We repair camera drones and turn their spare motors into gimbal motors. Our technicians rewind the stators by hand, so we want a bench machine that winds outrunner stators automatically, tooth by tooth, and that we can build ourselves.

1. **Volume and cost:** 20 machines a year, at no more than €900 each for material, bought parts and labour.
2. **Workpiece:** stators 41 mm across and 8 mm high, with 24 teeth and 1.1 mm slot openings. The bore is 17 mm with a 2 mm keyway.
3. **Winding:** 0.25 mm enamelled copper, 60 turns on each tooth, in either direction. A stator must be wound in 5 minutes.
4. **Wire:** the pull at the tooth must never exceed 4 N. One loading must last three stators, at about 36 m each.
5. **Changing stators:** one hand tool at most besides wire snips, with 40 mm of finger room in front of the stator.
6. **Supply and host:** our 18 V, 10 A bench supply with a 5.5 x 2.5 mm plug; rated power 27 W. The host connects by USB-C.
7. **Stopping:** one control cuts power to every motor. The operator must not reach past moving parts to use it.
8. **Space:** 600 x 200 mm of bench under a shelf at 350 mm, not counting the supply and host leads. One person carries it, so the limit is 5 kg.
9. **Duty:** 20 stators a day, indoors, at up to 35 °C.
10. **Maker:** our own small prototype workshop. There is no money for moulds or dies, and one technician does the assembly.

**Design reasoning**

**1. What the slot and the wire ask for**

A stator needs 24 x 60 = 1,440 turns. In 5 minutes that means about 290 turns a minute with no pauses, so I aim for 500. The wire must enter a 1.1 mm slot beside a 4.3 mm tooth head. At the 4 N limit, a sideways pull on a tooth 20.5 mm from the stator's centre gives 82 N mm.

**2. Circle the tooth, don't thread the slot**

A needle winder sends a wire tube through the slot. The 1.1 mm opening hardly leaves room for a tube and its clearance, and inside the slot the tube would have to pass the growing coil. I choose a flyer: a nozzle circles one tooth at 56 mm radius, and fixed surfaces drop the wire into the slots.

**3. Wire through the middle of the drive**

The wire must enter on the flyer's axis, where a motor shaft would stand. The spindle is therefore a 6 x 1 mm stainless tube, and its motor sits 50 mm below. Two 50-tooth pulleys and a 200 mm belt drive it 1:1.

- One PTFE tube, 1 mm inside, leads the wire from spindle to nozzle round 8 mm bends. The wire meets no joint before the eyelet at the nozzle's tip.
- Even if 2.9 N pulled square to the arm, the torque would be 2.9 x 56 = 162 N mm. The motor gives 150 rated and 180 peak. The wire really runs inward, so the load is lower.
- The flyer's neck passes the nose's thrust to the front bearing's inner ring.

**4. A nose that stands still inside the circle**

The surfaces that place the wire can't be held from the frame, because the nozzle or the wire would strike any strut. The nose hangs on two 6 x 13 x 5 bearings at the spindle's end. Two steel weights bring it upright.

Two blades reach over and under the tooth. Between them a sprung shoe, 4.8 mm wide at the tip, covers the tooth head. A vee in the shoe grips the head's upper and lower edges against roll. The carrier's lower corners are rounded to 49.5 mm radius so that the nozzle passes. The closest gap is axial, 73 − 71.4 = 1.6 mm.

**5. Move the stator, not the head**

Moving the head would mean carrying two motors, the flyer and the drum at every stroke. The stator's carriage moves instead, on two 8 mm rods and a screw of 8 mm lead.

- **Feed force:** 0.15 N m x 2π x 0.35 / 0.008 m = 41 N, at a cautious 35% efficiency. The guard and nose springs together push back with about 10 N.
- **Rod sag:** about 0.6 kg on two rods, 187 mm between supports, gives 2.9 x 187³ / (48 x 205,000 x 201) = 0.01 mm.
- **Index:** the mandrel sits directly on its motor, so there is no gear backlash. The motor's 150 N mm covers the 82 needed. Seat and key are milled to 16.96 and 1.96 mm after printing.

**6. Guards that let the stator leave**

Guards must cover the neighbouring teeth during winding. Fixed to the carriage, they would also surround the stator when it is changed. They stand on a separate sprung bridge that follows the carriage and stops at +27 mm, on a scale where the carriage's travel starts at −15 mm, by the nose. The carriage runs on to +100 mm, which leaves about 50 mm of finger room to the guards and 43 mm to the ends of their bolts.

The bridge strokes at least 480 times a day, once for each tooth, so its springs are soft: 0.45 mm wire, 23 coils and 0.048 N/mm each. They push with 0.4 to 2.5 N each over the travel. A wider coil would thin the walls round its pockets, which are down to 1.4 mm in the clamps.

**7. Hold the wire back with a motor**

A friction brake can't take up slack when the carriage returns toward the head. A motor in torque mode can. At 0.05 N m the wire leaves a full drum at 0.05 / 0.033 = 1.5 N and a nearly empty one at 0.05 / 0.028 = 1.8 N. I estimate that the rollers, liner and eyelet raise this by a factor of 1.6, to 2.4 and 2.9 N at the tooth. The drum carries 150 m.

**8. A light frame that can be set**

The baseboard is 9 mm birch plywood, about 0.46 kg. The same board in aluminium would weigh 1.8 kg and bring the machine to 5.1 kg, over the limit. On it stand a 2 mm aluminium bed and, 50 mm above that, a deck for the head. Slots in the deck let the blades be set with a 0.7 mm feeler against the mandrel cap.

**9. Four drives, one board, one stop**

The cost aim decides the drives: three equal motors, one smaller one, and a single driver board design used four times. Each board reads a magnet on the motor's shaft.

Mean current is held to 0.5 A, which I estimate warms a motor by under 40 K. At 35 °C that means up to 75 °C at the printed mounts. PLA would soften, so the prints are PETG. That softens near 80 °C but gives under load from about 70, so before release the mounts need a plastic such as polycarbonate, or the motors a lower mean current.

Two supply branches run under the bed, and a CAN pair links the boards. Loops to the carriage pay out over its full travel. The supply socket, fuse and stop button share a box at the right end, over 200 mm from the flyer.

**Making, for 20 a year without moulds**

- **Plates and brackets:** laser-cut 5052 aluminium, 2 mm, or 3 mm for uprights and motor brackets. The two brackets are bent.
- **Angles and motor riser:** sawn from stock section and drilled.
- **Holders, guards, flyer and nose:** printed PETG. Bearing seats are bored afterwards. Guards, blades and shoe, which the wire slides over, use fine layers and are tumbled.
- **Posts, arbor, stub, collars:** turned from bar.
- **Spindle:** cut from tube, slotted, then ground to 5.99 mm for its bearings.
- **Bought:** motors, rods, supports, screw, bearings, belt, eyelets, connectors.

**Assembly and service**

1. Fit riser, clips and tall posts to the baseboard, then bolt on the bed.
2. Build the carriage on its rods and screw. Tighten each rod support with the carriage run up to it, which sets the rods parallel.
3. Add feed motor, switch box and mandrel.
4. Lower the guard bridge with its tubes and springs onto the shelves.
5. Build the head on its deck, set it to the mandrel cap, which is clamped on with a stator for this, and screw it down.
6. Add the drum with its motor, the master board, leads and wire.

One set screw frees the whole nose, and the belt then comes off over the flyer. A stator change takes one M4 screw.

**Check against the brief**

1. **Cost:** not costed; parts and labour must be priced against the €900 before release. Printing, stock parts and the shared driver board serve it.
2. **Stator:** met; the mandrel's 16.96 mm seat and 1.96 mm key fit the 17 mm bore and 2 mm keyway.
3. **Five minutes:** to be tested. 1,440 / 510 = 2.8 minutes plus about 20 s of feed moves, before acceleration. Motor ratings are taken from a similar motor. **Either direction:** met; the flyer's motor and belt run both ways.
4. **Wire pull:** to be tested; 2.9 N estimated in steady running. The drum's inertia adds to this in starts and within each turn. That peak must be worked out, and a sprung dancer arm added if it passes 4 N. Firmware alone can't be trusted with the limit, since the motor's rated 0.12 N m would pull with 0.12 / 0.028 x 1.6 = 6.9 N. The drum's driver therefore needs a larger shunt than the other three, so that its bridge cuts off at a lower current whatever the firmware asks. The model doesn't have it yet: all four cut off at 1.3 A. The shunt is chosen by the pull measured at the tooth with the drum nearly empty; the estimate allows at most 4 / 1.6 x 0.028 = 0.07 N m. **Wire length:** met, 150 m against 108.
5. **Stator change:** met, narrowly, as long as there is no hood; one screw, and 43 mm of room with the carriage at its right stop.
6. **Supply and host:** interfaces met; 27 W rating to be tested. All four motors at peak would draw about 4.8 A, or less with the drum's limit.
7. **Stop:** met; one contact cuts all four drives, and the button stands at the front right corner, with no moving part before it.
8. **Space:** met for the bare machine, not shown with the hood; about 505 x 165 mm of the 600 x 200. The flyer reaches 270 mm above the bench and the lead arch about 285. **Mass:** met by estimate; 3.3 kg, or 3.7 with switch box and all fasteners, which leaves 1.3 kg for the hood.
9. **Duty and heat:** not shown for PETG mounts at up to 75 °C; to be tested, for spring life and, with the hood closed, mount temperature.
10. **Maker:** no moulds or dies needed. Assembly time to be tested.

**Weak spots still open**

- The vee resists an estimated 40 to 80 N mm of roll. The wire may apply 37 at 2.4 N and 37 x 2.9 / 2.4 = 45 as the drum empties, over the lower figure. The nose needs a stiffer spring; the feed has the force for it. Test this first.
- The feed screw doesn't lock, so after a stop the springs can ease the carriage away from the nose.
- The flyer runs uncovered, and at 510 turns a minute it can injure a hand, so this one can't stay: guarding is missed. Before release it needs a clear, vented hood over flyer, nose and the stator's whole travel, with a front that opens and a switch there that cuts all four drives; this will add cost and mass and take some of the height left under the shelf. I still have to work out how the hood clears the lead arch and the carriage's loops within the 200 mm of depth, how its front opens under the shelf and leaves the finger room, and where its switch sits. The model doesn't have this hood or its switch.
- The drum's right-hand nut may work loose, and its stud leaves little room for a key. It needs a locking nut and a shorter stud.
- The home sensor looks across 6.4 mm less its own height; its signal needs checking on the first board.
- Setting the head more than 1 mm toward the mandrel brings a post's screw head against the lower roller's stand; at 1.4 mm another would meet the master board's tray. Both must move 2 mm left on the deck.

design.py (build123d, millimetres) builds the pieces and their assembly, and ends with product, the parts list, where each made piece names the folder of its shop programs. Its other words: bodies: what moves as one, the first standing still; joins: how the copies of a body hold; joints: a tree, each at 0 in the pose drawn; flexible: thin and springy; stops: copies that meet at the end of a range; couples: gears, screws, belts and cables; followers: pushed along until they touch; springs: their two ends; cables: drawn only; order: each copy with the way it comes from, and how far; show: about six seconds of the product at work; prop: only held or worked on; yearly: how many are made in a year; spec: the ratings, loads, sizes and flows of such a product; drives: what moves each axis; tools: tool points with their payload; unit: two parts of one bought reducer or screw. Part 1 of 3:

FILE: design.py
"""Four-motor flyer winder for 41 x 8 outrunner stators."""

import functools
import math
from collections import namedtuple

from build123d import *


# x runs from the bed's left edge, y from the lead screw; heights count from the bed's top face.
SHEET, PLATE = 2, 3  # the thicker one for uprights and motor brackets
SETTING = 2.5  # what a slot lets a piece be shifted
CORNER_R = 1
CLEAR = {2: 2.4, 3: 3.4, 4: 4.5, 5: 5.5, 8: 9}  # clearance holes by thread
PITCH = {2: 0.4, 3: 0.5, 4: 0.7, 5: 0.8, 6: 1, 8: 1.25}
PILOT = {2.2: 1.85, 2.9: 2.45}  # for tapping screws in prints
WASHER = {3: (3.2, 7, 0.5), 4: (4.3, 9, 0.8), 8: (8.4, 16, 1.6)}  # ISO 7089: bore, outside, thickness
NUT = {2: (4, 1.6), 3: (5.5, 2.4), 4: (7, 3.2), 5: (8, 4.7), 8: (13, 6.8)}  # ISO 4032: flats, height
BOLT_HEAD = {3: 2, 8: 5.3}  # ISO 4017
SUNK_HEAD, CROSS_HEAD = 6.72, {3: 5.6, 4: 7.5}  # countersunk heads: ISO 10642 M3, and DIN 965
CLINCH = {4: (5.4, 7.9), 5: (6.4, 8.7)}  # self-clinching nuts: hole, outside
INSERT_D, INSERT_L = 4, 4  # M3 heat-set insert
LEAD_IN, END_CHAMFER = 0.4, 0.3
LEDGE = 0.25  # the widest overhang that prints without support
TIGHT = 0.06  # interference of bearings in prints and of plugs in sockets

# Base
FOOT_D, FOOT_H = 20, 13
BASE_X, BASE_L, BASE_W, BASE_T, BASE_R = -87, 500, 150, 9, 8
BASE_TOP = -39
BED_Z = FOOT_H + BASE_T - BASE_TOP
BED_L, BED_W = 300, 150
FEET = [(x, y) for x in (-30, 180, 375) for y in (-60, 60)]
LEGS = [(x, y) for x in (10, 150, 290) for y in (-65, 65)]
BED_SCREWS = [(293, -32), (293, 32)]
RISER_X, RISER_Y, RISER_L, RISER_W, RISER_H, RISER_WALL = 300, 20, 75, 75, 20, 2
RISER_SCREWS = [(x, y) for x in (10, 65) for y in (-25, 25)]
POST_D, POST_TAP, POST_THREAD, POST_DRILL = 6, 4, 9, 12
DECK_X, DECK_Y, DECK_SIZE, DECK_TOP = -4, -3, 150, 50
DECK_POSTS = [(x, y) for x in (19, 62) for y in (-56, 56)]
TALL_POSTS = [(-57, -52), (-57, 52)]
DECK_POST_L, SHELF_POST_L, TALL_POST_L = DECK_TOP - SHEET, DECK_TOP, DECK_TOP - SHEET - BASE_TOP
DECK_SCREWS = [(-7, -55), (6, -70)]
TIE_SCREW = (-72, -56)  # the wire's loose end is parked on it
HEAD_SETTING = 4  # with the carriage on its stop, the head is slid up to a 0.7 feeler between blades and mandrel cap
GROMMET_AT, GROMMET_HOLE, GROMMET_BORE = (6, 34), 12, 8
DUCT_Y, CLIP_X, CLIP_D, CLIP_T, CLIP_REACH = 20, (270, 150, 30), 6, 1.2, 11  # the supply runs through the riser and under the bed
DECK_TIES, CARRIAGE_TIES, TIE_HOLES, BUNDLE = [(30, 34), (30, 46)], [(-38, 18), (-38, -18)], 5.6, 3.8  # cable ties

# Switch box
BOX_AT, BOX_L, BOX_W, BOX_H, BOX_WALL, BOX_TOP, BOX_R = (371, -55), 76, 36, 50, 2, 3, 4
STOP_X, STOP_D, STOP_TRAVEL, STOP_TABS, STOP_DEEP = 4, 16, 4, (8.8, 13.3), 34
JACK_Z, JACK_D, JACK_FLATS, JACK_DEEP = 20, 12, 11, 18.5
FUSE_X, FUSE_D, FUSE_DEEP = -23, 12, 28
BOX_OUTLET, OUTLET_LEADS, LEAD_PITCH = 19, 6, 2

# Motors and their drivers
MOTOR_H, BELL_WEB, BELL_WINDOWS, BELL_MAGNETS, SLOTS = 21, 3.5, 7, 22, 24
LARGE, SMALL = (59.5, 52), (47, 41)  # bell and stator diameters of the 5208 and the 4108
BASE_PCD, BELL_PCD3, BELL_PCD4 = 25, 26, 19
SPIGOT_D, SPIGOT_H = 8, 1.5  # centres what the bell carries
MOTOR_SHAFT, MOTOR_TAIL = 5, 7.5
MAGNET_D, MAGNET_H = 6, 2.5
CUP_D, CUP_L, CUP_SEAT, GLUE_GAP = 8, 6, 2, 0.05  # centres the magnet on the shaft
MOUNT_FIT, DRIVER_FIT = 3.1, 2.2  # close holes keep motor and encoder in line
MOUNT_D, MOUNT_RIM, MOUNT_PAD, MOUNT_T, MOUNT_BORE, BOSS_D = 59, 5.5, 34, 7, 10, 5.5
MOUNT_FLAT, PHASE_WINDOW = 27.5, 20  # from the axis
DRIVER_GAP, DRIVER_SIZE, DRIVER_R, DRIVER_HOLES, DRIVER_PILOT, PCB = 13, 46, 8, 37, 7, 1.6
Connector = namedtuple("Connector", "name pins pitch front back height mouth grip hole")
POWER_PLUG = Connector("Power", 2, 2.5, 9.2, 2.3, 6.1, 4.4, 1, 1)  # JST XH; it fits neither of the others
BUS_PLUG = Connector("Bus", 2, 2, 6.25, 1.35, 4.8, 3.6, 2, 0.75)  # JST PH
PHASE_PLUG = BUS_PLUG._replace(name="Phase", pins=3)
PORT_ROW, PORT_OFFSET = DRIVER_SIZE / 2 - BUS_PLUG.front, 9.5
DRIVER_PORTS = {  # x, y, the way its mouth faces, kind
    "power out": (PORT_ROW, PORT_OFFSET, 0, POWER_PLUG), "bus out": (PORT_ROW, -PORT_OFFSET, 0, BUS_PLUG),
    "power in": (-PORT_ROW, PORT_OFFSET, 180, POWER_PLUG), "bus in": (-PORT_ROW, -PORT_OFFSET, 180, BUS_PLUG),
    "phases": (0, PORT_ROW, 90, PHASE_PLUG)}
STRIP_W = 30  # uprights, angles and motor brackets
BRACKET_FOOT, BRACKET_HOLES = 34, (17, 28)

# Feed axis
ROD_D, ROD_L, ROD_X, ROD_Y, ROD_Z = 8, 200, 80, 49, 20
SUPPORT_X, SUPPORT_T, SUPPORT_HOLES, SUPPORT_FOOT, SUPPORT_PINCH = (86, 273), 14, 32, 6, 28  # SK8
SCREW_D, SCREW_L, SCREW_X, SCREW_Z, LEAD, STARTS = 8, 200, 87, 15, 8, 4  # Tr8 x 8 (P2)
PILLOW_X, PILLOW_W, PILLOW_HOLES, PILLOW_FOOT, PILLOW_GRUB = (97.5, 272), 13, 42, 5, -8.6  # KP08
COUPLING_X, COUPLING_D, COUPLING_L, COUPLING_GRUB = 279, 19, 25, 4
FEED_MOTOR_X = 329
FEED_BRACKET_H = SCREW_Z - BASE_TOP - RISER_H
STUB_FLANGE, STUB_T, STUB_D, STUB_PIN, STUB_L = 32, 3, 6, 5.97, 12
RECESS_D, RECESS_H = 8.1, 2  # takes the bell's spigot
INDEX_X = 153  # the mandrel's axis; the carriage's sizes count from it
BUSH_X, BUSH_L, BUSH_W, BUSH_H, BUSH_HOLES = -16, 58, 34, 11, (42, 24)  # SC8LUU
TRAVEL = [x - s * (SUPPORT_T + BUSH_L) / 2 - INDEX_X - BUSH_X for s, x in zip((-1, 1), SUPPORT_X)]
WINDING = (-7, -14.5)  # the feed lays the turns from the tip of the tooth to its root
HOME_SENSOR = (20.5, 0)  # on the driver; under the index motor it looks down on the right pillow block
HOME = PILLOW_X[1] - PILLOW_W / 2 - INDEX_X - HOME_SENSOR[0]
CARRIAGE_Z = ROD_Z + BUSH_H
HOLDER_X, HOLDER_T, HOLDER_W, HOLDER_SCREWS, SADDLE_W = -27, 10, 48, 38, 28
LEAD_NUT_PCD, LEAD_NUT_BARREL, LEAD_NUT_FLANGE = 16, 10.2, 3.5
INDEX_LEGS, INDEX_LEG = (20, 57), 8

# Index axis
INDEX_MOTOR_Z, AXIS_Z = 50, 150
CORE_D, CORE_H, CORE_BORE, CORE_YOKE, KEY_W = 41, 8, 17, 23, 2
MANDREL_D, MANDREL_FLANGE, MANDREL_T, MANDREL_PILOT, MANDREL_NOSE = 19, 34, 4.6, 9, 10.4
MANDREL_SEAT = AXIS_Z - CORE_H / 2 - INDEX_MOTOR_Z - MOTOR_H
SEAT_D, SEAT_H, SEAT_KEY, SEAT_RELIEF, RELIEF_X = CORE_BORE - 0.04, 7.2, KEY_W - 0.04, 3, 8  # milled: a tooth stands within 0.12 of its place
DOWEL_Z, CLAMP_SCREW = MANDREL_SEAT - 9, 30  # the cap's screw squeezes the print against a cross dowel
CROSS_DOWEL_M = 4  # thread's major diameter
CROSS_DOWEL_D = 8  # barrel diameter
CROSS_DOWEL_L = 10  # barrel length
CROSS_DOWEL_E = 5  # thread's axis below the slotted end
CROSS_DOWEL_SLOT = 1.5  # slot width and depth
CAP_D, CAP_H, CAP_BORE, CAP_FLOOR, CAP_TIE = 20.5, 16, 17.2, (2.6, 8), 12

# Guards
SHELF_X, SHELF_L, SHELF_Y, SHELF_W = 68, 122, 64, 24
SHELF_POSTS = [(75, 67), (179, 70)]
SHELF_SPARES = [(93, 58), (164, 68), (186, 72)]
TUBE_D, TUBE_BORE, TUBE_MOUTH, TUBE_L, TUBE_Y, TUBE_Z = 6, 4, 0.2, 145, 56, 64
CLAMP_X, CLAMP_T, CLAMP_W, CLAMP_H, CLAMP_FOOT, CLAMP_PINCH = (85, 179), 8, 11, 24, 4, 19
CLAMP_BORE, CLAMP_SLIT, CLAMP_AXIS = 6.1, 1.6, TUBE_Z - DECK_TOP - SHEET
BRIDGE_X, BRIDGE_W, BRIDGE_TOP, BRIDGE_T, LUG_T, LUG_D, LUG_BORE = (-40, -5), 132, 87, 6, 5, 12, 6.1
PUSHER, EAR_TOP, EAR_T = (7, 38), 72, 6
GUARD_TRAVEL = (TRAVEL[0], CLAMP_X[1] - CLAMP_T / 2 - INDEX_X - BRIDGE_X[1])
GUARD_ANGLE, GUARD_ANGLE_W, GUARD_ANGLE_HOLES = 30, 20, (11, 23)
STRAP_W, STRAP_Z, GUARD_BOLTS = 15, (92, 175), (147, 168)
GUARD_T, GUARD_H, GUARD_GAP, GUARD_TIP, GUARD_LIP, GUARD_ROUND = 4, 50, 1, 3.3, 1.6, 0.6
GUARD_EDGE = [(GUARD_TIP, 4.3), (7, 7.6), (11.5, 10.2), (CORE_D / 2, 12.5), (40, 18)]  # across, half height: steep at the tip, so that the wire slides off
POCKET_D, CLAMP_POCKET, LUG_POCKET, LUG_HUB = 8.2, 3, 5, 8  # each spring ends in pockets, in its clamp and in the hub of the bridge's left lug
SPRING_SEATS = (CLAMP_X[0] + CLAMP_T / 2 - CLAMP_POCKET, INDEX_X + BRIDGE_X[0] + LUG_POCKET)
GUARD_SPRING = dict(wire=0.45, outer=7.6, active_coils=23, free_length=68, fitted_length=SPRING_SEATS[1] - SPRING_SEATS[0])

# Head
REAR_X, FRONT_X, UPRIGHT_TOP = -54, 21, 168  # the uprights' front faces
ANGLE_FOOT, ANGLE_T, ANGLE_HOLES = 40, 3, (17, 33)
REAR_ANGLE_H, FRONT_ANGLE_H = 30, 20
REAR_ANGLE_BOLTS, FRONT_ANGLE_BOLTS = [(0, 11), (0, 23)], [(-8, 12), (8, 12)]  # across, above the deck
ANGLES = {  # foot, width, wall, holes in the foot, height, thread and places of the leg's bolts
    "rear": (ANGLE_FOOT, STRIP_W, ANGLE_T, ANGLE_HOLES, REAR_ANGLE_H, 4, REAR_ANGLE_BOLTS),
    "front": (ANGLE_FOOT, STRIP_W, ANGLE_T, ANGLE_HOLES, FRONT_ANGLE_H, 3, FRONT_ANGLE_BOLTS),
    "guard": (GUARD_ANGLE, GUARD_ANGLE_W, SHEET, GUARD_ANGLE_HOLES, GUARD_ANGLE, 3, [(0, z) for z in GUARD_ANGLE_HOLES])}
UPRIGHT_SPARES = [(-9, 65), (9, 65), (-9, 47), (9, 47), (-3, 47), (0, 39)]
REAR_BOLTS, FRONT_BOLTS, HOUSING_Y = (14, -8), (14, -14), 11  # above the spindle, and to each side
REAR_FLANGE, REAR_BOSS = 4, (17, 9)
FRONT_BLOCK, FRONT_BOSS = (36, 32, 7), (29.5, 27)
BEARINGS = {"626": (6, 19, 6, 10.2), "686": (6, 13, 5, 8.2)}  # bore, outside, width, inner ring
SPINDLE_X, SPINDLE_L, SPINDLE_D = -63, 158, TUBE_D - 0.01
COLLAR_D, COLLAR_L, COLLAR_NECK, COLLAR_STEP, COLLAR_GRUB = 13, 9, 8, 3.5, 6.25
SLIP_BORE = 6.05
BELT_PITCH, BELT_W, BELT_TEETH, PULLEY_TEETH, BELT_X = 2, 6, 100, 50, 53  # GT2
CENTRES = (BELT_TEETH - PULLEY_TEETH) * BELT_PITCH / 2
PITCH_R, BELT_LAND, BELT_BACK = PULLEY_TEETH * BELT_PITCH / math.tau, 0.254, 0.376
PULLEY_FACE, PULLEY_FLANGE, PULLEY_L = 7.5, 36, 8.8
FLYER_X, FLYER_L, FLYER_ANGLE, HUB_D = 49, 21, 30, 33
FLYER_NECK = FLYER_X - FRONT_X - FRONT_BOSS[1]
ARM_R, ARM_T, ARM_ROOT, ARM_END, ARM_BOLTS, ARM_BOLT_Z = 58.5, 6, 11.5, 9, (45, 54), 16
FLYER_GRUB, FLYER_NUT, GRUB_L, GRUB_GUIDE, GRUB_HOLE, GRUB_SEAT, GRUB_TIP = 12, 10, 12, 4.1, 2, 3.6, 0.4  # the set screw's cone keys the flyer to the spindle
LINER_D, LINER_BORE, LINER_BEND, LINER_WAY = 2, 1, 8, 2.3  # one PTFE tube leads the wire from the spindle's inlet to the nozzle's tip
WIRE_EXIT = FLYER_L - LINER_D / 2
HUB_AT = FLYER_X - SPINDLE_X  # on the spindle
EXIT_W, EXIT_SLOT = 2.5, (HUB_AT + 15, HUB_AT + 19.5)
NOZZLE_R, NOZZLE_L, NOZZLE_TIP, NOZZLE_TAB = 56, 48, 5, 3.5
EYELET_D, EYELET_L, EYELET_RIM, EYELET_FLARE, EYELET_LIP = 2.5, 1.5, 4.6, 1.5, 0.8
CARRIER_X, CARRIER_L, CARRIER_W, CARRIER_Z = 73, 21, 38, (-47, 22)
CARRIER_R, CARRIER_BEVEL = 49.5, 2  # its lower corners are rounded about the spindle and bevelled toward the flyer, clear of the nozzle's root
CARRIER_WEB, NEST_GAP = 3, 0.3  # between its bearings; round spacer and collar, which wait there for the spindle
WEIGHT_D, WEIGHT_L, WEIGHTS = 12, 34, [(7.8, -38), (7.8, -24)]
NOSE_HOLDER_T, NOSE_HOLDER_W, NOSE_HOLDER_H, CHEEK_W, CHEEK_L = 9, 15, 58, 17, 12  # the nose's sizes count from the holder's back
BLADE_SCREWS, BLADE_SCREW_SEAT, NOSE_POCKET = (12.25, -12.25), 15.6, 3.8
NOSE_PINS = [(2, 9, 9), (3, 7, -16)]  # thread, forward, above the axis
TONGUE_W, TONGUE_Z = 5, (6, 20)
BLADE_ROWS = [(22, 7.6, 53), (27, 5.6, 43), (30.5, 3.8, 30), (33, 2.6, 16)]  # x, width, height
BLADE_W, BLADE_H = 8, 55  # its square heel
SHOE_ROWS = [(21, 11.4, 35), (23, 11.2, 34.5), (26, 8.2, 30), (29, 5.4, 22), (31, 4.8, 16), (33, 4.8, 11.4)]  # the tip is wider than the tooth's head
SHOE_SEAT, SEAT_ANGLE = 32, 20  # a vee there wedges on the head's upper and lower edges and keeps the nose from rolling
SHOE_TRAVEL, SHOE_LUG, SHOE_POCKET, RAIL_T, PLAY, SIDE_PLAY = 9, (7, 2), 2, 2, 0.25, 0.15
NOSE_SPRING = dict(wire=0.5, outer=7, active_coils=9, free_length=30, fitted_length=round(SHOE_ROWS[0][0] + SHOE_POCKET - NOSE_POCKET, 1))

# Wire supply
DRUM_X, DRUM_Z, TENSION_MOTOR_Y = -35, 103, 61
TENSION_BRACKET_H = DRUM_Z - DECK_TOP
TENSION_BRACKET_Y = TENSION_MOTOR_Y + MOUNT_T + PLATE
DRUM_D, DRUM_W, DRUM_CORE, DRUM_CHEEK, DRUM_WEB, PACK_D = 80, 16, 56, 2, 11, 66
ARBOR_FLANGE, ARBOR_T, ARBOR_D, ARBOR_L = 26, 5, 9, 8
STUD_D, STUD_L, SPINNER_THREAD = 6, 25, 13
ROLLER_X, ROLLER_ROOT, ROLLER_D, ROLLER_W = -78, 10, 12, 4
ROLLER_Z = AXIS_Z - ROLLER_ROOT / 2 - 0.2
FORK_T, FORK_W = 3, 12
STAND_AT, STAND_H, STAND_FOOT, STAND_SCREWS = (-68, 27), 10, 3, [(0, 15), (0, 23)]  # the lower roller

# Master board
MASTER_AT, MASTER_SIZE, MASTER_R, MASTER_HOLES, TRAY_H = (-38, -50), 52, 4, 44, 8
MASTER_BUS, MASTER_HEADER, MASTER_USB = (22, -12), (6, -21.5), (-12, -22.5)
HEADER_PITCH, HEADER_COLUMNS, HEADER_HOLE = 2.54, 8, 1
HEADER_KEY = 4  # this pin is left out, and the plug is blind there
MASTER_SPARE = [(20.5 + i * HEADER_PITCH, -3 + k * HEADER_PITCH) for i in range(2) for k in range(HEADER_COLUMNS)]
MASTER_PROBES = [(x, y) for y in (5.5, 12) for x in (-23, -18)]

# Heat-shrink sleeves over the splices of the bus leads, end to end
SLEEVE, SPLICE = (3.4, 4, 21), (3.4, 4, 15)
SLEEVES = [[(-16, -18, 184), (-11, -17, 204.5)], [(-1, -52, 101), (1, -36, 114.5)], [(292, -17.5, 56), (310, -7, 58)], [(-8, 0, 214), (-11, 18, 203.5)]]
SPLICES = [[(-13.5, -17.5, 165), (-15.5, -18, 180)], [(229, -19, 50, "carriage"), (239, -30, 51, "carriage")]]

UP, DOWN, RIGHT, LEFT, BACK, FRONT = (0, 0, 1), (0, 0, -1), (1, 0, 0), (-1, 0, 0), (0, 1, 0), (0, -1, 0)
STANDING = (Align.CENTER, Align.CENTER, Align.MIN)
CUT = Mode.SUBTRACT
SIDES = (-1, 1)


# ---------------------------------------------------------------- features

def facing(origin, way=UP, across=None):
    """A place whose z points along way, and whose x along across."""
    return Location(Plane(origin, x_dir=across or (RIGHT if abs(way[2]) > 0.9 else UP), z_dir=way))


def ring(diameter, count, start=0):
    return [(diameter / 2 * math.cos(a), diameter / 2 * math.sin(a)) for a in (math.radians(start + 360 * k / count) for k in range(count))]


def corners(x_pitch, y_pitch):
    return [(i * x_pitch / 2, j * y_pitch / 2) for i in SIDES for j in SIDES]


def block(xs, ys, zs, mode=Mode.ADD):
    with Locations(tuple(sum(span) / 2 for span in (xs, ys, zs))):
        Box(*(abs(b - a) for a, b in (xs, ys, zs)), mode=mode)


def about(width, middle=0):
    return middle - width / 2, middle + width / 2


def boss(diameter, length, start=(0, 0, 0), way=UP, mode=Mode.ADD):
    with Locations(facing(start, way)):
        Cylinder(diameter / 2, length, align=STANDING, mode=mode)


def bore(diameter, length, start=(0, 0, 0), way=UP, lead_in=0):
    boss(diameter, length, start, way, CUT)
    if lead_in:
        with Locations(facing(start, way)):
            Cone(diameter / 2 + lead_in, diameter / 2, lead_in, align=STANDING, mode=CUT)


def holes(diameter, spots):
    with Locations(*spots):
        Circle(diameter / 2, mode=CUT)


def slots(width, spots, angle=0, mode=CUT, setting=SETTING):
    with Locations(*spots):
        SlotCenterToCenter(setting, width, rotation=angle, mode=mode)


def outline(points, plane=Plane.XZ):
    """A face through the points; on XZ it is the half section of a round piece."""
    return Face(Wire.make_polygon([plane.from_local_coords(p) for p in points]))


BASE_HOLES, BELL_HOLES3, BELL_HOLES4 = ring(BASE_PCD, 4, 45), ring(BELL_PCD3, 3), ring(BELL_PCD4, 4, 45)
SUPPORT_BOLTS = [(x, s * ROD_Y + t * SUPPORT_HOLES / 2) for x in SUPPORT_X for s in SIDES for t in SIDES]
PILLOW_BOLTS = [(x, s * PILLOW_HOLES / 2) for x in PILLOW_X for s in SIDES]
SHELF_BOLTS = [(x, s * y) for x, y in SHELF_POSTS for s in SIDES]
RISER_BOLTS = [(RISER_X + x, RISER_Y + y) for x, y in RISER_SCREWS]
FEED_BOLTS = [(FEED_MOTOR_X + MOUNT_T + x, 0) for x in BRACKET_HOLES]
RISER_TOP_HOLES = [(x - RISER_X, y - RISER_Y) for x, y in FEED_BOLTS]
BOX_SCREWS = corners(BOX_L - 2 * BOX_R, BOX_W - 2 * BOX_R)
BOX_BOLTS = [(BOX_AT[0] + x, BOX_AT[1] + y) for x, y in BOX_SCREWS]
BUSH_BOLTS = [(BUSH_X + x, s * ROD_Y + y) for s in SIDES for x, y in corners(*BUSH_HOLES)]
HOLDER_BOLTS = [(HOLDER_X, s * HOLDER_SCREWS / 2) for s in SIDES]
ANGLE_BOLTS = [(x + step, 0) for x in (REAR_X, FRONT_X) for step in ANGLE_HOLES]
TENSION_BOLTS = [(DRUM_X, TENSION_BRACKET_Y - step) for step in BRACKET_HOLES]
STAND_BOLTS = [(STAND_AT[0] + x, STAND_AT[1] + y) for x, y in STAND_SCREWS]
CLIP_BOLTS = [(x, DUCT_Y + CLIP_REACH) for x in CLIP_X]
MASTER_BOLTS = [(MASTER_AT[0] + x, MASTER_AT[1] + y) for x, y in corners(MASTER_HOLES, MASTER_HOLES)]
BRIDGE_BOLTS = [(BRIDGE_X[1] - step, s * TUBE_Y) for step in GUARD_ANGLE_HOLES for s in SIDES]


# ---------------------------------------------------------------- base

def make_baseboard():
    with BuildPart() as board:
        with BuildSketch():
            with Locations((BASE_X + BASE_L / 2, 0)):
                RectangleRounded(BASE_L, BASE_W, BASE_R)
            holes(CLEAR[8], LEGS)
            holes(CLEAR[4], TALL_POSTS + RISER_BOLTS + CLIP_BOLTS)
            holes(CLEAR[3], BOX_BOLTS)
        extrude(amount=-BASE_T)
    return board.part


def make_bed_plate():
    with BuildPart() as bed:
        with BuildSketch():
            with Locations((BED_L / 2, 0)):
                RectangleRounded(BED_L, BED_W, CORNER_R)
            holes(CLEAR[8], LEGS)
            holes(CLINCH[5][0], PILLOW_BOLTS)
            holes(CLINCH[4][0], SUPPORT_BOLTS)
            holes(CLEAR[4], DECK_POSTS + SHELF_BOLTS)
            holes(CLEAR[3], BED_SCREWS)
        extrude(amount=SHEET)
    return bed.part


def make_deck_plate():
    with BuildPart() as deck:
        with BuildSketch():
            with Locations((DECK_X, DECK_Y)):
                RectangleRounded(DECK_SIZE, DECK_SIZE, CORNER_R)
            slots(CLEAR[4], DECK_POSTS + TALL_POSTS, setting=HEAD_SETTING)
            slots(POST_D + 1, SHELF_BOLTS[:2], setting=HEAD_SETTING)  # notches clear the shelves' posts
            holes(CLEAR[4], TENSION_BOLTS)
            holes(GROMMET_HOLE, [GROMMET_AT])
            slots(CLEAR[4], ANGLE_BOLTS, 90)  # the spindle is set in line with the mandrel
            holes(CLEAR[3], MASTER_BOLTS + STAND_BOLTS + DECK_SCREWS + [TIE_SCREW])
            holes(CLEAR[3], [(x, y + side * TIE_HOLES / 2) for x, y in DECK_TIES for side in SIDES])
        extrude(amount=SHEET)
    return deck.part


def make_shelf():
    with BuildPart() as shelf:
        with BuildSketch():
            with Locations((SHELF_L / 2, 0)):
                RectangleRounded(SHELF_L, SHELF_W, CORNER_R)
            holes(CLEAR[4], [(x - SHELF_X, y - SHELF_Y) for x, y in SHELF_POSTS])
            holes(CLEAR[3], [(x - SHELF_X, y - SHELF_Y) for x, y in SHELF_SPARES])
        extrude(amount=SHEET)
    return shelf.part


def make_motor_riser():
    with BuildPart() as riser:
        with BuildSketch(Plane.YZ):
            Rectangle(RISER_W, RISER_H)
            Rectangle(RISER_W - 2 * RISER_WALL, RISER_H - 2 * RISER_WALL, mode=CUT)
        extrude(amount=RISER_L)
        for x, y in RISER_SCREWS:
            bore(CLINCH[4][0], RISER_WALL, (x, y, -RISER_H / 2))
        for x, y in RISER_TOP_HOLES:
            bore(CLINCH[4][0], RISER_WALL, (x, y, RISER_H / 2), DOWN)
    return riser.part


def make_switch_box():
    """Holds supply socket, fuse and stop button, far from the flyer; the baseboard closes it."""
    with BuildPart() as box:
        for inset, height, mode in ((0, BOX_H, Mode.ADD), (BOX_WALL, BOX_H - BOX_TOP, CUT)):
            with BuildSketch():
                RectangleRounded(BOX_L - 2 * inset, BOX_W - 2 * inset, BOX_R - inset)
            extrude(amount=height, mode=mode)
        for x, y in BOX_SCREWS:
            boss(6.5, BOX_H, (x, y, 0))
            bore(PILOT[2.9], 10, (x, y, 0))
        for x, diameter in ((STOP_X, STOP_D), (FUSE_X, FUSE_D)):
            bore(diameter + 0.3, BOX_TOP, (x, 0, BOX_H), DOWN)
        with BuildSketch(Plane.YZ.offset(BOX_L / 2)), Locations((0, JACK_Z)):  # two flats keep the socket from turning
            Circle(JACK_D / 2 + 0.15)
            Rectangle(BOX_W, JACK_FLATS + 0.4, mode=Mode.INTERSECT)
        extrude(amount=-BOX_WALL, mode=CUT)
        block(about(OUTLET_LEADS * LEAD_PITCH, BOX_OUTLET), (0, BOX_W), (0, 1.6), CUT)  # grips the leads against the board
    return box.part


def post(length):
    """A round post, tapped M4 at both ends."""
    crest, core = POST_TAP / 2, (POST_TAP - PITCH[POST_TAP]) / 2
    end = [(0, POST_DRILL + core / math.tan(math.radians(59))), (core, POST_DRILL), (core, POST_THREAD), (crest, POST_THREAD), (crest, 0),
           (POST_D / 2 - END_CHAMFER, 0), (POST_D / 2, END_CHAMFER)]
    with BuildPart() as turned:
        revolve(outline(end + [(r, length - z) for r, z in reversed(end)]), Axis.Z)
    return turned.part


def make_deck_post():
    return post(DECK_POST_L)


def make_shelf_post():
    return post(SHELF_POST_L)


def make_tall_post():
    return post(TALL_POST_L)


# ---------------------------------------------------------------- motor mounts and boards

def mount_disc():
    """The disc under a motor's base, with four bosses for its driver."""
    boss(MOUNT_D, MOUNT_RIM, way=DOWN)
    boss(MOUNT_PAD, MOUNT_T, way=DOWN)
    bore(MOUNT_BORE, MOUNT_T, way=DOWN, lead_in=LEAD_IN)
    block(about(8.4), about(5, -PHASE_WINDOW), (-MOUNT_T, 0), CUT)  # passes the phase leads and their plug, clear of the bell
    for x, y in BASE_HOLES:
        bore(MOUNT_FIT, MOUNT_T, (x, y, 0), DOWN)
    for x, y in corners(DRIVER_HOLES, DRIVER_HOLES):
        boss(BOSS_D, DRIVER_GAP - MOUNT_RIM, (x, y, -DRIVER_GAP))
        bore(PILOT[2.2], DRIVER_PILOT, (x, y, -DRIVER_GAP))


def make_motor_mount():
    with BuildPart() as mount:
        mount_disc()
        block((-MOUNT_D, -MOUNT_FLAT), about(MOUNT_D), (-MOUNT_T, 0), CUT)  # room to slide when the belt is tensioned
    return mount.part


def make_magnet_cup():
    with BuildPart() as cup:
        boss(CUP_D, CUP_L)
        bore(MOTOR_SHAFT + GLUE_GAP, CUP_L, lead_in=END_CHAMFER)
        bore(MAGNET_D + GLUE_GAP, CUP_SEAT, (0, 0, CUP_L), DOWN)
    return cup.part


def make_index_mount():
    height = INDEX_MOTOR_Z - CARRIAGE_Z - SHEET
    with BuildPart() as mount:
        for side in SIDES:  # lugs that push the guard bridge
            block((PUSHER[0] + 2, (INDEX_LEGS[0] + INDEX_LEG) / 2), (side * 24, side * (PUSHER[1] + 4)), (-MOUNT_T, 0))
        mount_disc()
        for x, y in corners(*INDEX_LEGS):
            block(about(INDEX_LEG, x), about(INDEX_LEG, y), (-height, 0))
            bore(PILOT[2.9], 10, (x, y, -height))
    return mount.part


def bent_angle(foot, height, width, thickness):
    """A strip bent square round a radius of its thickness: the foot lies along x, the leg stands along z."""
    for inset, radius, mode in ((0, 2 * thickness, Mode.ADD), (thickness, thickness, CUT)):
        side = outline([(inset, inset), (foot, inset), (foot, height), (inset, height)])
        extrude(side.fillet_2d(radius, side.vertices().sort_by_distance((0, 0, 0))[:1]), amount=width / 2, both=True, mode=mode)
    fillet(edges().filter_by(Axis.Z).group_by(Axis.X)[-1] + edges().filter_by(Axis.X).group_by(Axis.Z)[-1], CORNER_R)


def motor_bracket(axis_height):
    with BuildPart() as bracket:
        bent_angle(BRACKET_FOOT, axis_height + STRIP_W / 2, STRIP_W, PLATE)
        bore(MOUNT_BORE, PLATE, (0, 0, axis_height), RIGHT)
        for y, z in BASE_HOLES:
            bore(CLEAR[3], PLATE, (0, y, axis_height + z), RIGHT)
        for x in BRACKET_HOLES:
            bore(CLEAR[4], PLATE, (x, 0, 0))
    return bracket.part


def make_feed_bracket():
    return motor_bracket(FEED_BRACKET_H)


def make_tension_bracket():
    return motor_bracket(TENSION_BRACKET_H)


def pin_row(kind):
    return [(0, (k - (kind.pins - 1) / 2) * kind.pitch) for k in range(kind.pins)]


def make_driver_board():
    with BuildPart() as board:
        with BuildSketch():
            RectangleRounded(DRIVER_SIZE, DRIVER_SIZE, DRIVER_R)
            holes(DRIVER_FIT, corners(DRIVER_HOLES, DRIVER_HOLES))
            for x, y, turn, kind in DRIVER_PORTS.values():
                with Locations(Location((x, y), turn)):
                    holes(kind.hole, pin_row(kind))
        extrude(amount=PCB)
    return board.part


def make_master_board():
    with BuildPart() as board:
        with BuildSketch():
            RectangleRounded(MASTER_SIZE, MASTER_SIZE, MASTER_R)
            holes(3.2, corners(MASTER_HOLES, MASTER_HOLES))
            with Locations(MASTER_BUS):
                holes(BUS_PLUG.hole, pin_row(BUS_PLUG))
            with Locations(MASTER_HEADER), GridLocations(HEADER_PITCH, HEADER_PITCH, HEADER_COLUMNS, 2):
                Circle(HEADER_HOLE / 2, mode=CUT)
            with Locations(MASTER_USB):
                holes(0.65, [(side * 2.89, 2.6) for side in SIDES])  # USB-C socket's pegs
            holes(0.7, MASTER_SPARE)
            holes(1.5, MASTER_PROBES)
        extrude(amount=PCB)
    return board.part


def make_master_tray():
    with BuildPart() as tray:
        with BuildSketch():
            RectangleRounded(MASTER_SIZE, MASTER_SIZE, MASTER_R)
            Rectangle(MASTER_SIZE - 3.2, MASTER_HOLES - 2 * MASTER_R, mode=CUT)
            Rectangle(MASTER_HOLES - 2 * MASTER_R, MASTER_SIZE - 3.2, mode=CUT)
            holes(CLEAR[3], corners(MASTER_HOLES, MASTER_HOLES))
        extrude(amount=TRAY_H)
    return tray.part


# ---------------------------------------------------------------- carriage and mandrel

def make_carriage_plate():
    edge = -DRIVER_SIZE / 2
    with BuildPart() as plate:
        with BuildSketch() as flat:
            with Locations((BUSH_X, 0)):
                Rectangle(BUSH_L, 2 * ROD_Y + BUSH_W)
            Rectangle(INDEX_LEGS[0] + 12, INDEX_LEGS[1] + 14)
            Rectangle(DRIVER_SIZE, DRIVER_SIZE + 2, mode=CUT)  # room for the driver's parts
            with Locations((edge, 0)):
                Rectangle(18, SADDLE_W, mode=CUT)  # and for its plugs
            Rectangle(10, 2 * ROD_Y - BUSH_W, mode=CUT)
            fillet(flat.vertices(), CORNER_R)
            holes(CLEAR[4], BUSH_BOLTS)
            holes(CLEAR[3], HOLDER_BOLTS + corners(*INDEX_LEGS))
            holes(CLEAR[3], [(x + side * TIE_HOLES / 2, y) for x, y in CARRIAGE_TIES for side in SIDES])
        extrude(amount=SHEET)
    return plate.part


def make_nut_holder():
    top = CARRIAGE_Z - SCREW_Z
    half = [(-11, 11), (4, HOLDER_W / 2), (top, HOLDER_W / 2), (top, SADDLE_W / 2), (top - 3, SADDLE_W / 2)]
    with BuildPart() as holder:
        extrude(outline(half + [(x, -y) for x, y in reversed(half)], Plane.XY), amount=HOLDER_T, dir=DOWN)
        bore(LEAD_NUT_BARREL + 0.3, HOLDER_T, way=DOWN, lead_in=LEAD_IN)
        for x, y in ring(LEAD_NUT_PCD, 4, 45):
            bore(PILOT[2.9], HOLDER_T, (x, y, 0), DOWN)
        for side in SIDES:
            bore(PILOT[2.9], 10, (top, side * HOLDER_SCREWS / 2, -HOLDER_T / 2), LEFT)
    return holder.part


def make_motor_stub():
    with BuildPart() as stub:
        boss(STUB_FLANGE, STUB_T)
        boss(STUB_PIN, STUB_T + STUB_L)
        chamfer(stub.edges().group_by(Axis.Z)[-1], LEAD_IN)
        bore(RECESS_D, RECESS_H)
        for x, y in BELL_HOLES3:
            bore(CLEAR[3], STUB_T, (x, y, 0))
    return stub.part


def make_mandrel():
    top, key_top = MANDREL_SEAT + MANDREL_NOSE, MANDREL_SEAT + CORE_H - 1.6
    key = [(SEAT_KEY / 2, MANDREL_SEAT), (SEAT_KEY / 2, key_top - 1.5), (SEAT_KEY / 2 - LEAD_IN, key_top)]
    with BuildPart() as mandrel:
        boss(MANDREL_FLANGE, MANDREL_T)
        boss(MANDREL_D, MANDREL_SEAT)
        fillet(mandrel.edges().filter_by(GeomType.CIRCLE).group_by(Axis.Z)[1].sort_by(SortBy.RADIUS)[0], 0.6)
        for diameter, height in ((SEAT_D, MANDREL_SEAT + SEAT_H), (MANDREL_PILOT - 0.2, top)):
            boss(diameter, height)
            chamfer(mandrel.edges().group_by(Axis.Z)[-1], 0.6)
        extrude(outline(key + [(-y, z) for y, z in reversed(key)], Plane.YZ), amount=CORE_BORE / 2 + 0.8, dir=RIGHT)  # key with a tapered top
        with BuildSketch(Plane.XY.offset(MANDREL_SEAT)):  # the cutter's run-out beside the key
            for y in about(SEAT_KEY + SEAT_RELIEF):
                SlotCenterPoint((MANDREL_D / 2, y), (RELIEF_X, y), SEAT_RELIEF)
        extrude(amount=CORE_H, mode=CUT)
        bore(CLEAR[4], CLAMP_SCREW - 3, (0, 0, top), DOWN)
        bore(CROSS_DOWEL_D + 0.2, MANDREL_D, (0, CROSS_DOWEL_E - CROSS_DOWEL_L, DOWEL_Z), BACK)
        bore(RECESS_D, RECESS_H, lead_in=LEAD_IN)
        with Locations(*[(x, y, MANDREL_T) for x, y in BELL_HOLES3]):
            CounterSinkHole(CLEAR[3] / 2, CROSS_HEAD[3] / 2, counter_sink_angle=90)
    return mandrel.part


def make_mandrel_cap():
    with BuildPart() as cap:
        boss(CAP_D, CAP_H)
        bore(MANDREL_PILOT, CAP_FLOOR[0], lead_in=0.3)
        bore(CAP_BORE, CAP_H, (0, 0, CAP_FLOOR[1]))
        bore(CLEAR[4], CAP_H, (0, 0, CAP_FLOOR[0]), lead_in=(MANDREL_PILOT - CLEAR[4]) / 2)
        bore(2, 2 * CAP_D, (0, -CAP_D, CAP_TIE), BACK)  # the wire's start is tied here
    return cap.part


# ---------------------------------------------------------------- guards

def tube_clamp(foot_x, foot_y, pocket=0):
    """A slit clamp for a slide tube; its foot reaches to the shelf's post."""
    with BuildPart() as clamp:
        block(about(CLAMP_T), about(CLAMP_W), (0, CLAMP_H))
        chamfer(clamp.edges().filter_by(Axis.X).group_by(Axis.Z)[-1], 1.5)
        with BuildSketch():
            SlotCenterPoint((foot_x / 2, foot_y / 2), (foot_x, foot_y), CLAMP_T + (2 if foot_x else 0))
            holes(CLEAR[4], [(foot_x, foot_y)])
        extrude(amount=CLAMP_FOOT)
        bore(CLAMP_BORE, CLAMP_T, (-CLAMP_T / 2, 0, CLAMP_AXIS), RIGHT)
        if pocket:
            bore(POCKET_D, pocket, (CLAMP_T / 2, 0, CLAMP_AXIS), LEFT)
        block(about(CLAMP_T), about(CLAMP_SLIT), (CLAMP_AXIS, CLAMP_H), CUT)
        bore(CLEAR[3], CLAMP_W, (0, -CLAMP_W / 2, CLAMP_PINCH), BACK)
    return clamp.part


def make_stop_clamp():
    return tube_clamp(0, SHELF_POSTS[1][1] - TUBE_Y)


def make_rear_spring_clamp():
    return tube_clamp(SHELF_POSTS[0][0] - CLAMP_X[0], SHELF_POSTS[0][1] - TUBE_Y, CLAMP_POCKET)


def make_front_spring_clamp():
    return mirror(make_rear_spring_clamp(), Plane.XZ)


def make_guard_bridge():
    left, right = BRIDGE_X
    top, ear = BRIDGE_TOP - TUBE_Z, EAR_TOP - TUBE_Z
    under, inner = top - BRIDGE_T, PUSHER[1] - 5
    with BuildPart() as bridge:
        block(BRIDGE_X, about(BRIDGE_W), (under, top))
        bore(MANDREL_D + 5, top)
        for x in (left, right - LUG_T):
            with BuildSketch(Plane.YZ.offset(x)):
                with Locations((-TUBE_Y, 0), (TUBE_Y, 0)):
                    Circle(LUG_D / 2)
                    Polygon((-6, 0), (6, 0), (9, under), (-9, under), align=None)
            extrude(amount=LUG_T)
        for side in SIDES:  # ears for the push screws
            block((right - LUG_T, right), (side * inner, side * TUBE_Y), (ear - EAR_T, under))
            plan = [(right, inner), (PUSHER[0] + 4.5, inner), (PUSHER[0] + 4.5, PUSHER[1] + 4.5), (right, PUSHER[1] + 6)]
            extrude(outline([(x, side * y) for x, y in plan], Plane.XY.offset(ear)), amount=EAR_T, dir=DOWN)
            bore(CLEAR[4], EAR_T, (PUSHER[0], side * PUSHER[1], ear), DOWN)
            boss(LUG_D, LUG_HUB, (left, side * TUBE_Y, 0), RIGHT)
            bore(POCKET_D, LUG_POCKET, (left, side * TUBE_Y, 0), RIGHT, LEAD_IN)
            for x in (left + LUG_HUB, right):
                bore(LUG_BORE, LUG_T, (x, side * TUBE_Y, 0), LEFT, LEAD_IN)
        with BuildSketch(Plane.XY.offset(under)):  # the guards' gap to the stator is set here
            slots(CLEAR[4], BRIDGE_BOLTS, mode=Mode.ADD)
        extrude(amount=BRIDGE_T, mode=CUT)
    return bridge.part


def drilled_angle(foot, width, wall, foot_holes, height, thread, bolts):
    """A length of angle section; the M4 screws in its foot are sunk flush."""
    with BuildPart() as angle:
        extrude(outline([(0, 0), (foot, 0), (foot, wall), (wall, wall), (wall, height), (0, height)]), amount=width / 2, both=True)
        for x in foot_holes:
            bore(CLEAR[4], wall, (x, 0, wall), DOWN, (CROSS_HEAD[4] - CLEAR[4]) / 2)
        for y, z in bolts:
            bore(CLEAR[thread], wall, (0, y, z), RIGHT)
    return angle.part


def make_guard_angle():
    return drilled_angle(*ANGLES["guard"])


def make_guard_strap():
    low, high = STRAP_Z
    with BuildPart() as strap:
        with BuildSketch():
            with Locations(((high - low) / 2, 0)):
                RectangleRounded(high - low, STRAP_W, CORNER_R)
            holes(CLEAR[3], [(BRIDGE_TOP + step - low, 0) for step in GUARD_ANGLE_HOLES] + [(z - low, 0) for z in GUARD_BOLTS])
        extrude(amount=SHEET)
    return strap.part


def make_rear_guard():
    """A blade that cups the stator and leads the wire past the neighbouring teeth."""
    back, cup = BRIDGE_X[1] + SHEET, CORE_D / 2 + GUARD_GAP
    near, far = about(STRAP_W, TUBE_Y)
    heel, lip = (back, math.sqrt(cup**2 - back**2)), (-cup - GUARD_LIP, 0)
    edge = [*GUARD_EDGE, (near, GUARD_H / 2), (far + 1, GUARD_H / 2)]
    with BuildPart() as guard:
        with BuildSketch() as plan:
            with BuildLine():
                Polyline((back, near - 1), (back, far), (back + GUARD_T, far), (back + GUARD_T, near - 1), heel)
                RadiusArc(heel, (-cup, 0), -cup)
                Line((-cup, 0), lip)
                Spline(lip, (-19, 14), (-11, 22.5), (-5.5, 31), (back, near - 1), tangents=((0, 1), (0, 1)))
            make_face()
            fillet([plan.vertices().sort_by_distance((*corner, 0))[0] for corner in (heel, (back + GUARD_T, near - 1))], 1)
        extrude(amount=GUARD_H, both=True)
        with BuildSketch(Plane.YZ) as taper:
            Polygon(*[(y, -z) for y, z in edge], *reversed(edge), align=None)
            fillet(taper.vertices().filter_by_position(Axis.X, GUARD_TIP + 1, far), 8)
            fillet(taper.vertices().group_by(Axis.X)[0], 1)
        extrude(amount=CORE_D, both=True, mode=Mode.INTERSECT)
        rims = guard.edges().filter_by_position(Axis.Y, 0, far - 0.1).filter_by(Axis.X, reverse=True)
        fillet(rims.filter_by(Axis.Z, reverse=True) + rims.group_by(Axis.Y)[0], GUARD_ROUND)  # the wire runs over these
        with BuildSketch(Plane.YZ.offset(back)):  # the wire's gap beside the shoe is set here
            slots(CLEAR[3], [(TUBE_Y, z - AXIS_Z) for z in GUARD_BOLTS], mode=Mode.ADD)
        extrude(amount=GUARD_T, mode=CUT)
    return guard.part


def make_front_guard():
    return mirror(make_rear_guard(), Plane.XZ)


def coil_spring(wire, outer, fitted_length, **_):
    with BuildPart() as spring:
        boss(outer, fitted_length)
        bore(outer - 2 * wire, fitted_length)
    return spring.part


def make_guard_spring():
    return coil_spring(**GUARD_SPRING)


def make_nose_spring():
    return coil_spring(**NOSE_SPRING)


# ---------------------------------------------------------------- head

def make_rear_angle():
    return drilled_angle(*ANGLES["rear"])


def make_front_angle():
    return drilled_angle(*ANGLES["front"])


def upright_strip(housing_bolts):
    """An upright's outline, x up from the deck, with the holes for spindle and bearing housing."""
    length, axis = UPRIGHT_TOP - DECK_TOP, AXIS_Z - DECK_TOP
    with Locations((length / 2, 0)):
        RectangleRounded(length, STRIP_W, CORNER_R)
    holes(COLLAR_NECK + 3, [(axis, 0)])
    holes(CLEAR[3], [(axis + z, side * HOUSING_Y) for z in housing_bolts for side in SIDES])


def make_rear_upright():
    with BuildPart() as upright:
        with BuildSketch():
            upright_strip(REAR_BOLTS)
            holes(CLEAR[4], [(z, -y) for y, z in REAR_ANGLE_BOLTS])
            holes(CLEAR[3], [(z, -y) for y, z in UPRIGHT_SPARES])
        extrude(amount=PLATE)
    return upright.part


def make_front_upright():
    motor = AXIS_Z - CENTRES - DECK_TOP
    with BuildPart() as upright:
        with BuildSketch():
            upright_strip(FRONT_BOLTS)
            holes(CLEAR[3], [(z, -y) for y, z in FRONT_ANGLE_BOLTS])
            slots(MOUNT_BORE, [(motor, 0)])
            slots(CLEAR[3], [(motor + x, y) for x, y in BASE_HOLES])  # the motor slides to tension the belt
        extrude(amount=PLATE)
    return upright.part


def make_rear_housing():
    _, outside, width, _ = BEARINGS["686"]
    with BuildPart() as housing:
        block(about(STRIP_W, sum(REAR_BOLTS) / 2), about(STRIP_W), (0, REAR_FLANGE))
        boss(*REAR_BOSS)
        fillet(housing.edges().filter_by(GeomType.CIRCLE), 1.5)
        bore(outside - TIGHT, width, lead_in=LEAD_IN)
        with Locations((0, 0, width)):
            Cone(outside / 2 - LEDGE, TUBE_D / 2 + 0.5, 2.6, align=STANDING, mode=CUT)
        bore(TUBE_D + 1, REAR_BOSS[1])
        for side in SIDES:
            bore(CLEAR[3], REAR_FLANGE, (REAR_BOLTS[0], side * HOUSING_Y, 0))
            bore(INSERT_D, REAR_FLANGE, (REAR_BOLTS[1], side * HOUSING_Y, 0))
    return housing.part


def make_front_housing():
    _, outside, width, _ = BEARINGS["626"]
    with BuildPart() as housing:
        Box(*FRONT_BLOCK, align=STANDING)
        boss(*FRONT_BOSS)
        bore(outside - 3, FRONT_BOSS[1])
        bore(outside - TIGHT, width, (0, 0, FRONT_BOSS[1]), DOWN, LEAD_IN)
        for x in FRONT_BOLTS:
            for side in SIDES:
                bore(CLEAR[3], FRONT_BLOCK[2], (x, side * HOUSING_Y, 0))
    return housing.part

def tube(diameter, length):
    """A length of the 6 x 1 tube with its mouths broken."""
    r, inner = diameter / 2, TUBE_BORE / 2
    end = [(inner, TUBE_MOUTH), (inner + TUBE_MOUTH, 0), (r - END_CHAMFER, 0), (r, END_CHAMFER)]
    revolve(outline(end + [(x, length - z) for x, z in reversed(end)]), Axis.Z)


def make_slide_tube():
    with BuildPart() as slide:
        tube(TUBE_D, TUBE_L)
    return slide.part


def make_spindle():
    with BuildPart() as spindle:
        tube(SPINDLE_D, SPINDLE_L)
        with BuildSketch(Plane.YZ), Locations((0, sum(EXIT_SLOT) / 2)):  # the liner leaves here
            SlotCenterToCenter(EXIT_SLOT[1] - EXIT_SLOT[0], EXIT_W, rotation=90)
        extrude(amount=TUBE_D, mode=CUT)
        bore(GRUB_HOLE, TUBE_D / 2, (0, -SPINDLE_D / 2, HUB_AT + FLYER_GRUB), BACK, (GRUB_SEAT - GRUB_HOLE) / 2)
    return spindle.part


def make_collar():
    with BuildPart() as collar:
        boss(COLLAR_NECK, COLLAR_STEP)  # bears on the inner ring only
        boss(COLLAR_D, COLLAR_L - COLLAR_STEP, (0, 0, COLLAR_STEP))
        bore(SLIP_BORE, COLLAR_L, lead_in=END_CHAMFER)
        bore(3, COLLAR_D, (0, 0, COLLAR_GRUB), RIGHT)
    return collar.part


def make_spacer():
    with BuildPart() as spacer:
        boss(COLLAR_NECK, CARRIER_WEB)
        for z, way in ((0, UP), (CARRIER_WEB, DOWN)):
            bore(SLIP_BORE, CARRIER_WEB, (0, 0, z), way, END_CHAMFER)
    return spacer.part


@functools.cache
def pulley_teeth(start):
    """The section of a GT2 pulley, with a groove at the angle start."""
    with BuildSketch() as groove:
        Polygon((0.3, 0.74), (-0.8, 0.54), (-0.8, -0.54), (0.3, -0.74), align=None)
        fillet(groove.vertices().sort_by(Axis.X)[:2], 0.45)
    with BuildSketch() as teeth:
        Circle(PITCH_R - BELT_LAND)
        with PolarLocations(PITCH_R - BELT_LAND, PULLEY_TEETH, start):
            add(groove.sketch, mode=CUT)
    return teeth.sketch


def make_motor_pulley():
    with BuildPart() as pulley:
        extrude(pulley_teeth(0), amount=PULLEY_FACE)
        boss(PULLEY_FLANGE, PULLEY_L - PULLEY_FACE, (0, 0, PULLEY_FACE))  # the bell is the other flange
        bore(SPIGOT_D + 0.2, RECESS_H, lead_in=LEAD_IN)
        with Locations(*[(x, y, PULLEY_L) for x, y in BELL_HOLES4]):
            CounterSinkHole(CLEAR[3] / 2, SUNK_HEAD / 2, counter_sink_angle=90)
    return pulley.part


def liner_way():
    """The wire's centre line in the flyer: down the spindle, out along the arm and forward through the nozzle."""
    with BuildLine(Plane.XZ) as way:
        FilletPolyline((0, -HUB_AT - EYELET_LIP), (0, WIRE_EXIT), (NOZZLE_R, WIRE_EXIT), (NOZZLE_R, FLYER_L + NOZZLE_L - EYELET_L), radius=LINER_BEND)
    return way.wire()


LINER_LINE = liner_way()


def along_liner(diameter, hole=0):
    with BuildPart() as swept:
        with BuildSketch(Plane(LINER_LINE @ 0)):
            Circle(diameter / 2)
            if hole:
                Circle(hole / 2, mode=CUT)
        sweep(path=LINER_LINE)
    return swept.part


def make_flyer():
    """Pulley, hub and both arms; the wire arm lies along +x."""
    half = [(HUB_D / 2, FLYER_L - ARM_ROOT), (ARM_BOLTS[0] - 4, FLYER_L - ARM_END), (ARM_R, FLYER_L - ARM_END), (ARM_R, FLYER_L)]
    with BuildPart() as flyer:
        with BuildSketch(Plane.XY.offset(PULLEY_FACE)) as face:
            Circle(HUB_D / 2)
            Rectangle(2 * ARM_R, ARM_T)
            fillet(face.vertices().filter_by_position(Axis.X, -HUB_D, HUB_D), 6)
        extrude(amount=FLYER_L - PULLEY_FACE)
        extrude(outline(half + [(-x, z) for x, z in reversed(half)]), amount=HUB_D, both=True, mode=Mode.INTERSECT)
        boss(HUB_D, FLYER_L - PULLEY_FACE, (0, 0, PULLEY_FACE))
        extrude(pulley_teeth(90 - FLYER_ANGLE), amount=PULLEY_FACE)
        boss(9.6, FLYER_NECK, way=DOWN)  # bears on the inner ring only
        bore(TUBE_D, FLYER_L + FLYER_NECK, (0, 0, -FLYER_NECK), lead_in=END_CHAMFER)
        bore(GRUB_GUIDE, HUB_D, (0, 0, FLYER_GRUB), FRONT)
        block(about(NUT[4][0] + 0.3), (-FLYER_NUT, NUT[4][1] + 0.3 - FLYER_NUT), (FLYER_GRUB - 4.2, FLYER_L), CUT)  # for the set screw's nut
        with BuildSketch(Plane.XZ) as groove:  # the liner lies on its rounded floor
            floor, start = WIRE_EXIT - LINER_WAY / 2, WIRE_EXIT - LINER_BEND - 1
            Polygon((0, start), (LINER_WAY / 2, start), (LINER_WAY / 2, floor), (ARM_R, floor), (ARM_R, FLYER_L), (0, FLYER_L), align=None)
            fillet(groove.vertices().sort_by_distance((LINER_WAY / 2, floor, 0))[0], LINER_BEND - LINER_WAY / 2)
        extrude(amount=LINER_WAY / 2, both=True, mode=CUT)
        for x in ARM_BOLTS:
            for side in SIDES:
                bore(CLEAR[3], ARM_T, (side * x, -ARM_T / 2, ARM_BOLT_Z), BACK)
    return flyer.part


def make_nozzle():
    """The forward finger of the wire arm; the liner curves into its root and runs along z."""
    r, top = NOZZLE_TIP / 2, ARM_T / 2 + NOZZLE_TAB
    bolts = [(x - NOZZLE_R, ARM_BOLT_Z - FLYER_L) for x in ARM_BOLTS]
    heel, under, root = bolts[0][0] - 4, 0.2, 1.4
    channel = Pos(-NOZZLE_R, 0, -FLYER_L) * along_liner(EYELET_D)
    with BuildPart() as nozzle:
        with BuildSketch(Plane.XZ) as plan:
            Polygon((heel, -ARM_END), (r, -ARM_END), (r, NOZZLE_L), (-r, NOZZLE_L), (-r - 1.5, root), (heel, root), align=None)
            fillet(plan.vertices().sort_by_distance((-r, root, 0))[0], 5)
            fillet(plan.vertices().group_by(Axis.X)[0], 2.5)
            holes(CLEAR[3], bolts)
        extrude(amount=top, both=True)
        side = [(ARM_T / 2, -ARM_END), (top, -ARM_END), (top, 12), (r, 26), (r, NOZZLE_L), (-r, NOZZLE_L), (-r, under), (ARM_T / 2, under)]
        extrude(outline(side, Plane.YZ), amount=ARM_R, both=True, mode=Mode.INTERSECT)
        add(channel, mode=CUT)
        bore(EYELET_D, EYELET_L, (0, 0, NOZZLE_L), DOWN)
    return nozzle.part


def make_counterweight():
    step = ARM_BOLTS[1] - ARM_BOLTS[0]
    with BuildPart() as weight:
        with BuildSketch():
            RectangleRounded(2 * step, 8, CORNER_R)
            holes(CLEAR[3], [(side * step / 2, 0) for side in SIDES])
        extrude(amount=SHEET)
    return weight.part


def make_nose_carrier():
    """Hangs on the spindle's end; its low weights bring the nose upright for the shoe to seat on the tooth."""
    _, outside, width, _ = BEARINGS["686"]
    collar = 2 * width + CARRIER_WEB
    half = [(0, CARRIER_W / 2), (CARRIER_L - 7, CARRIER_W / 2), (CARRIER_L, CARRIER_W / 2 - 5)]
    room = [(0, 0), (0, CARRIER_R - CARRIER_BEVEL), (CARRIER_BEVEL, CARRIER_R), (CARRIER_L, CARRIER_R), (CARRIER_L, 0)]
    with BuildPart() as carrier:
        with BuildSketch(Plane.XY.offset(CARRIER_Z[0])) as plan:
            Polygon(*[(x, -y) for x, y in half], *reversed(half), align=None)
            fillet(plan.vertices().group_by(Axis.X)[-1], 3)
            chamfer(plan.vertices().group_by(Axis.X)[0], 1)
        extrude(amount=CARRIER_Z[1] - CARRIER_Z[0])
        revolve(outline(room), Axis.X, mode=Mode.INTERSECT)  # the nozzle circles outside this
        nest = COLLAR_NECK + 2 * NEST_GAP
        bore(nest, CARRIER_L, (width + CARRIER_WEB, 0, 0), LEFT, (outside - nest) / 2 - LEDGE)
        bore(outside - 2, width + LEAD_IN, way=RIGHT)  # the shoulder touches the outer ring only
        bore(outside - TIGHT, width, way=RIGHT, lead_in=LEAD_IN)
        bore(outside - TIGHT, width, (collar, 0, 0), LEFT, LEAD_IN)
        bore(COLLAR_D + 2 * NEST_GAP + 0.2, CARRIER_L - collar, (CARRIER_L, 0, 0), LEFT, LEAD_IN)
        block((collar + COLLAR_GRUB - 2.05, CARRIER_L), (0, CARRIER_W), about(4), CUT)  # for the collar's key
        with BuildSketch(Plane.XZ.offset(WEIGHT_L / 2)), Locations(*WEIGHTS):  # the weights' pockets have roofs that print
            Circle(r := WEIGHT_D / 2 + 0.15)
            Polygon((-0.7 * r, 0.7 * r), (-r, 0.4 * r), (-r, -0.4 * r), (-0.7 * r, -0.7 * r), align=None)
        extrude(amount=-CARRIER_W, mode=CUT)
        with Locations(*[facing((0, 0, z), LEFT) for z in BLADE_SCREWS]):
            CounterBoreHole(CLEAR[2] / 2, 2.5, BLADE_SCREW_SEAT)
    return carrier.part


def make_nose_weight():
    with BuildPart() as weight:
        boss(WEIGHT_D, WEIGHT_L)
    return weight.part


def make_nose_holder():
    cheek = [(0, -23), (CHEEK_L, -23), (CHEEK_L, -11), (4, -11), (4, -9), (CHEEK_L, -7), (CHEEK_L, 14), (0, 14)]
    with BuildPart() as holder:
        with BuildSketch(Plane.XZ) as side:
            Polygon(*cheek, align=None)
            fillet(side.vertices().group_by(Axis.X)[-1], 2.5)
        extrude(amount=CHEEK_W / 2, both=True)
        block((NOSE_HOLDER_T, CHEEK_L), about(BLADE_W + 0.4), about(NOSE_HOLDER_H), CUT)
        with BuildSketch(Plane.YZ):
            RectangleRounded(NOSE_HOLDER_W, NOSE_HOLDER_H, 3.5)
        extrude(amount=NOSE_HOLDER_T)
        bore(NOSE_SPRING["outer"] + 0.6, NOSE_HOLDER_T, (NOSE_POCKET, 0, 0), RIGHT)
        bore(COLLAR_D + 1, 1.8, way=RIGHT)  # clear of the collar
        for s in SIDES:
            block((NOSE_POCKET - 0.2, NOSE_HOLDER_T), about(TONGUE_W + 0.3), (s * (TONGUE_Z[0] - 0.15), s * (TONGUE_Z[1] + 0.15)), CUT)
        for thread, x, z in NOSE_PINS:
            bore(CLEAR[thread], CHEEK_W, (x, -CHEEK_W / 2, z), BACK)
        for z in BLADE_SCREWS:
            bore(CLEAR[2], NOSE_POCKET, (0, 0, z), RIGHT)
    return holder.part
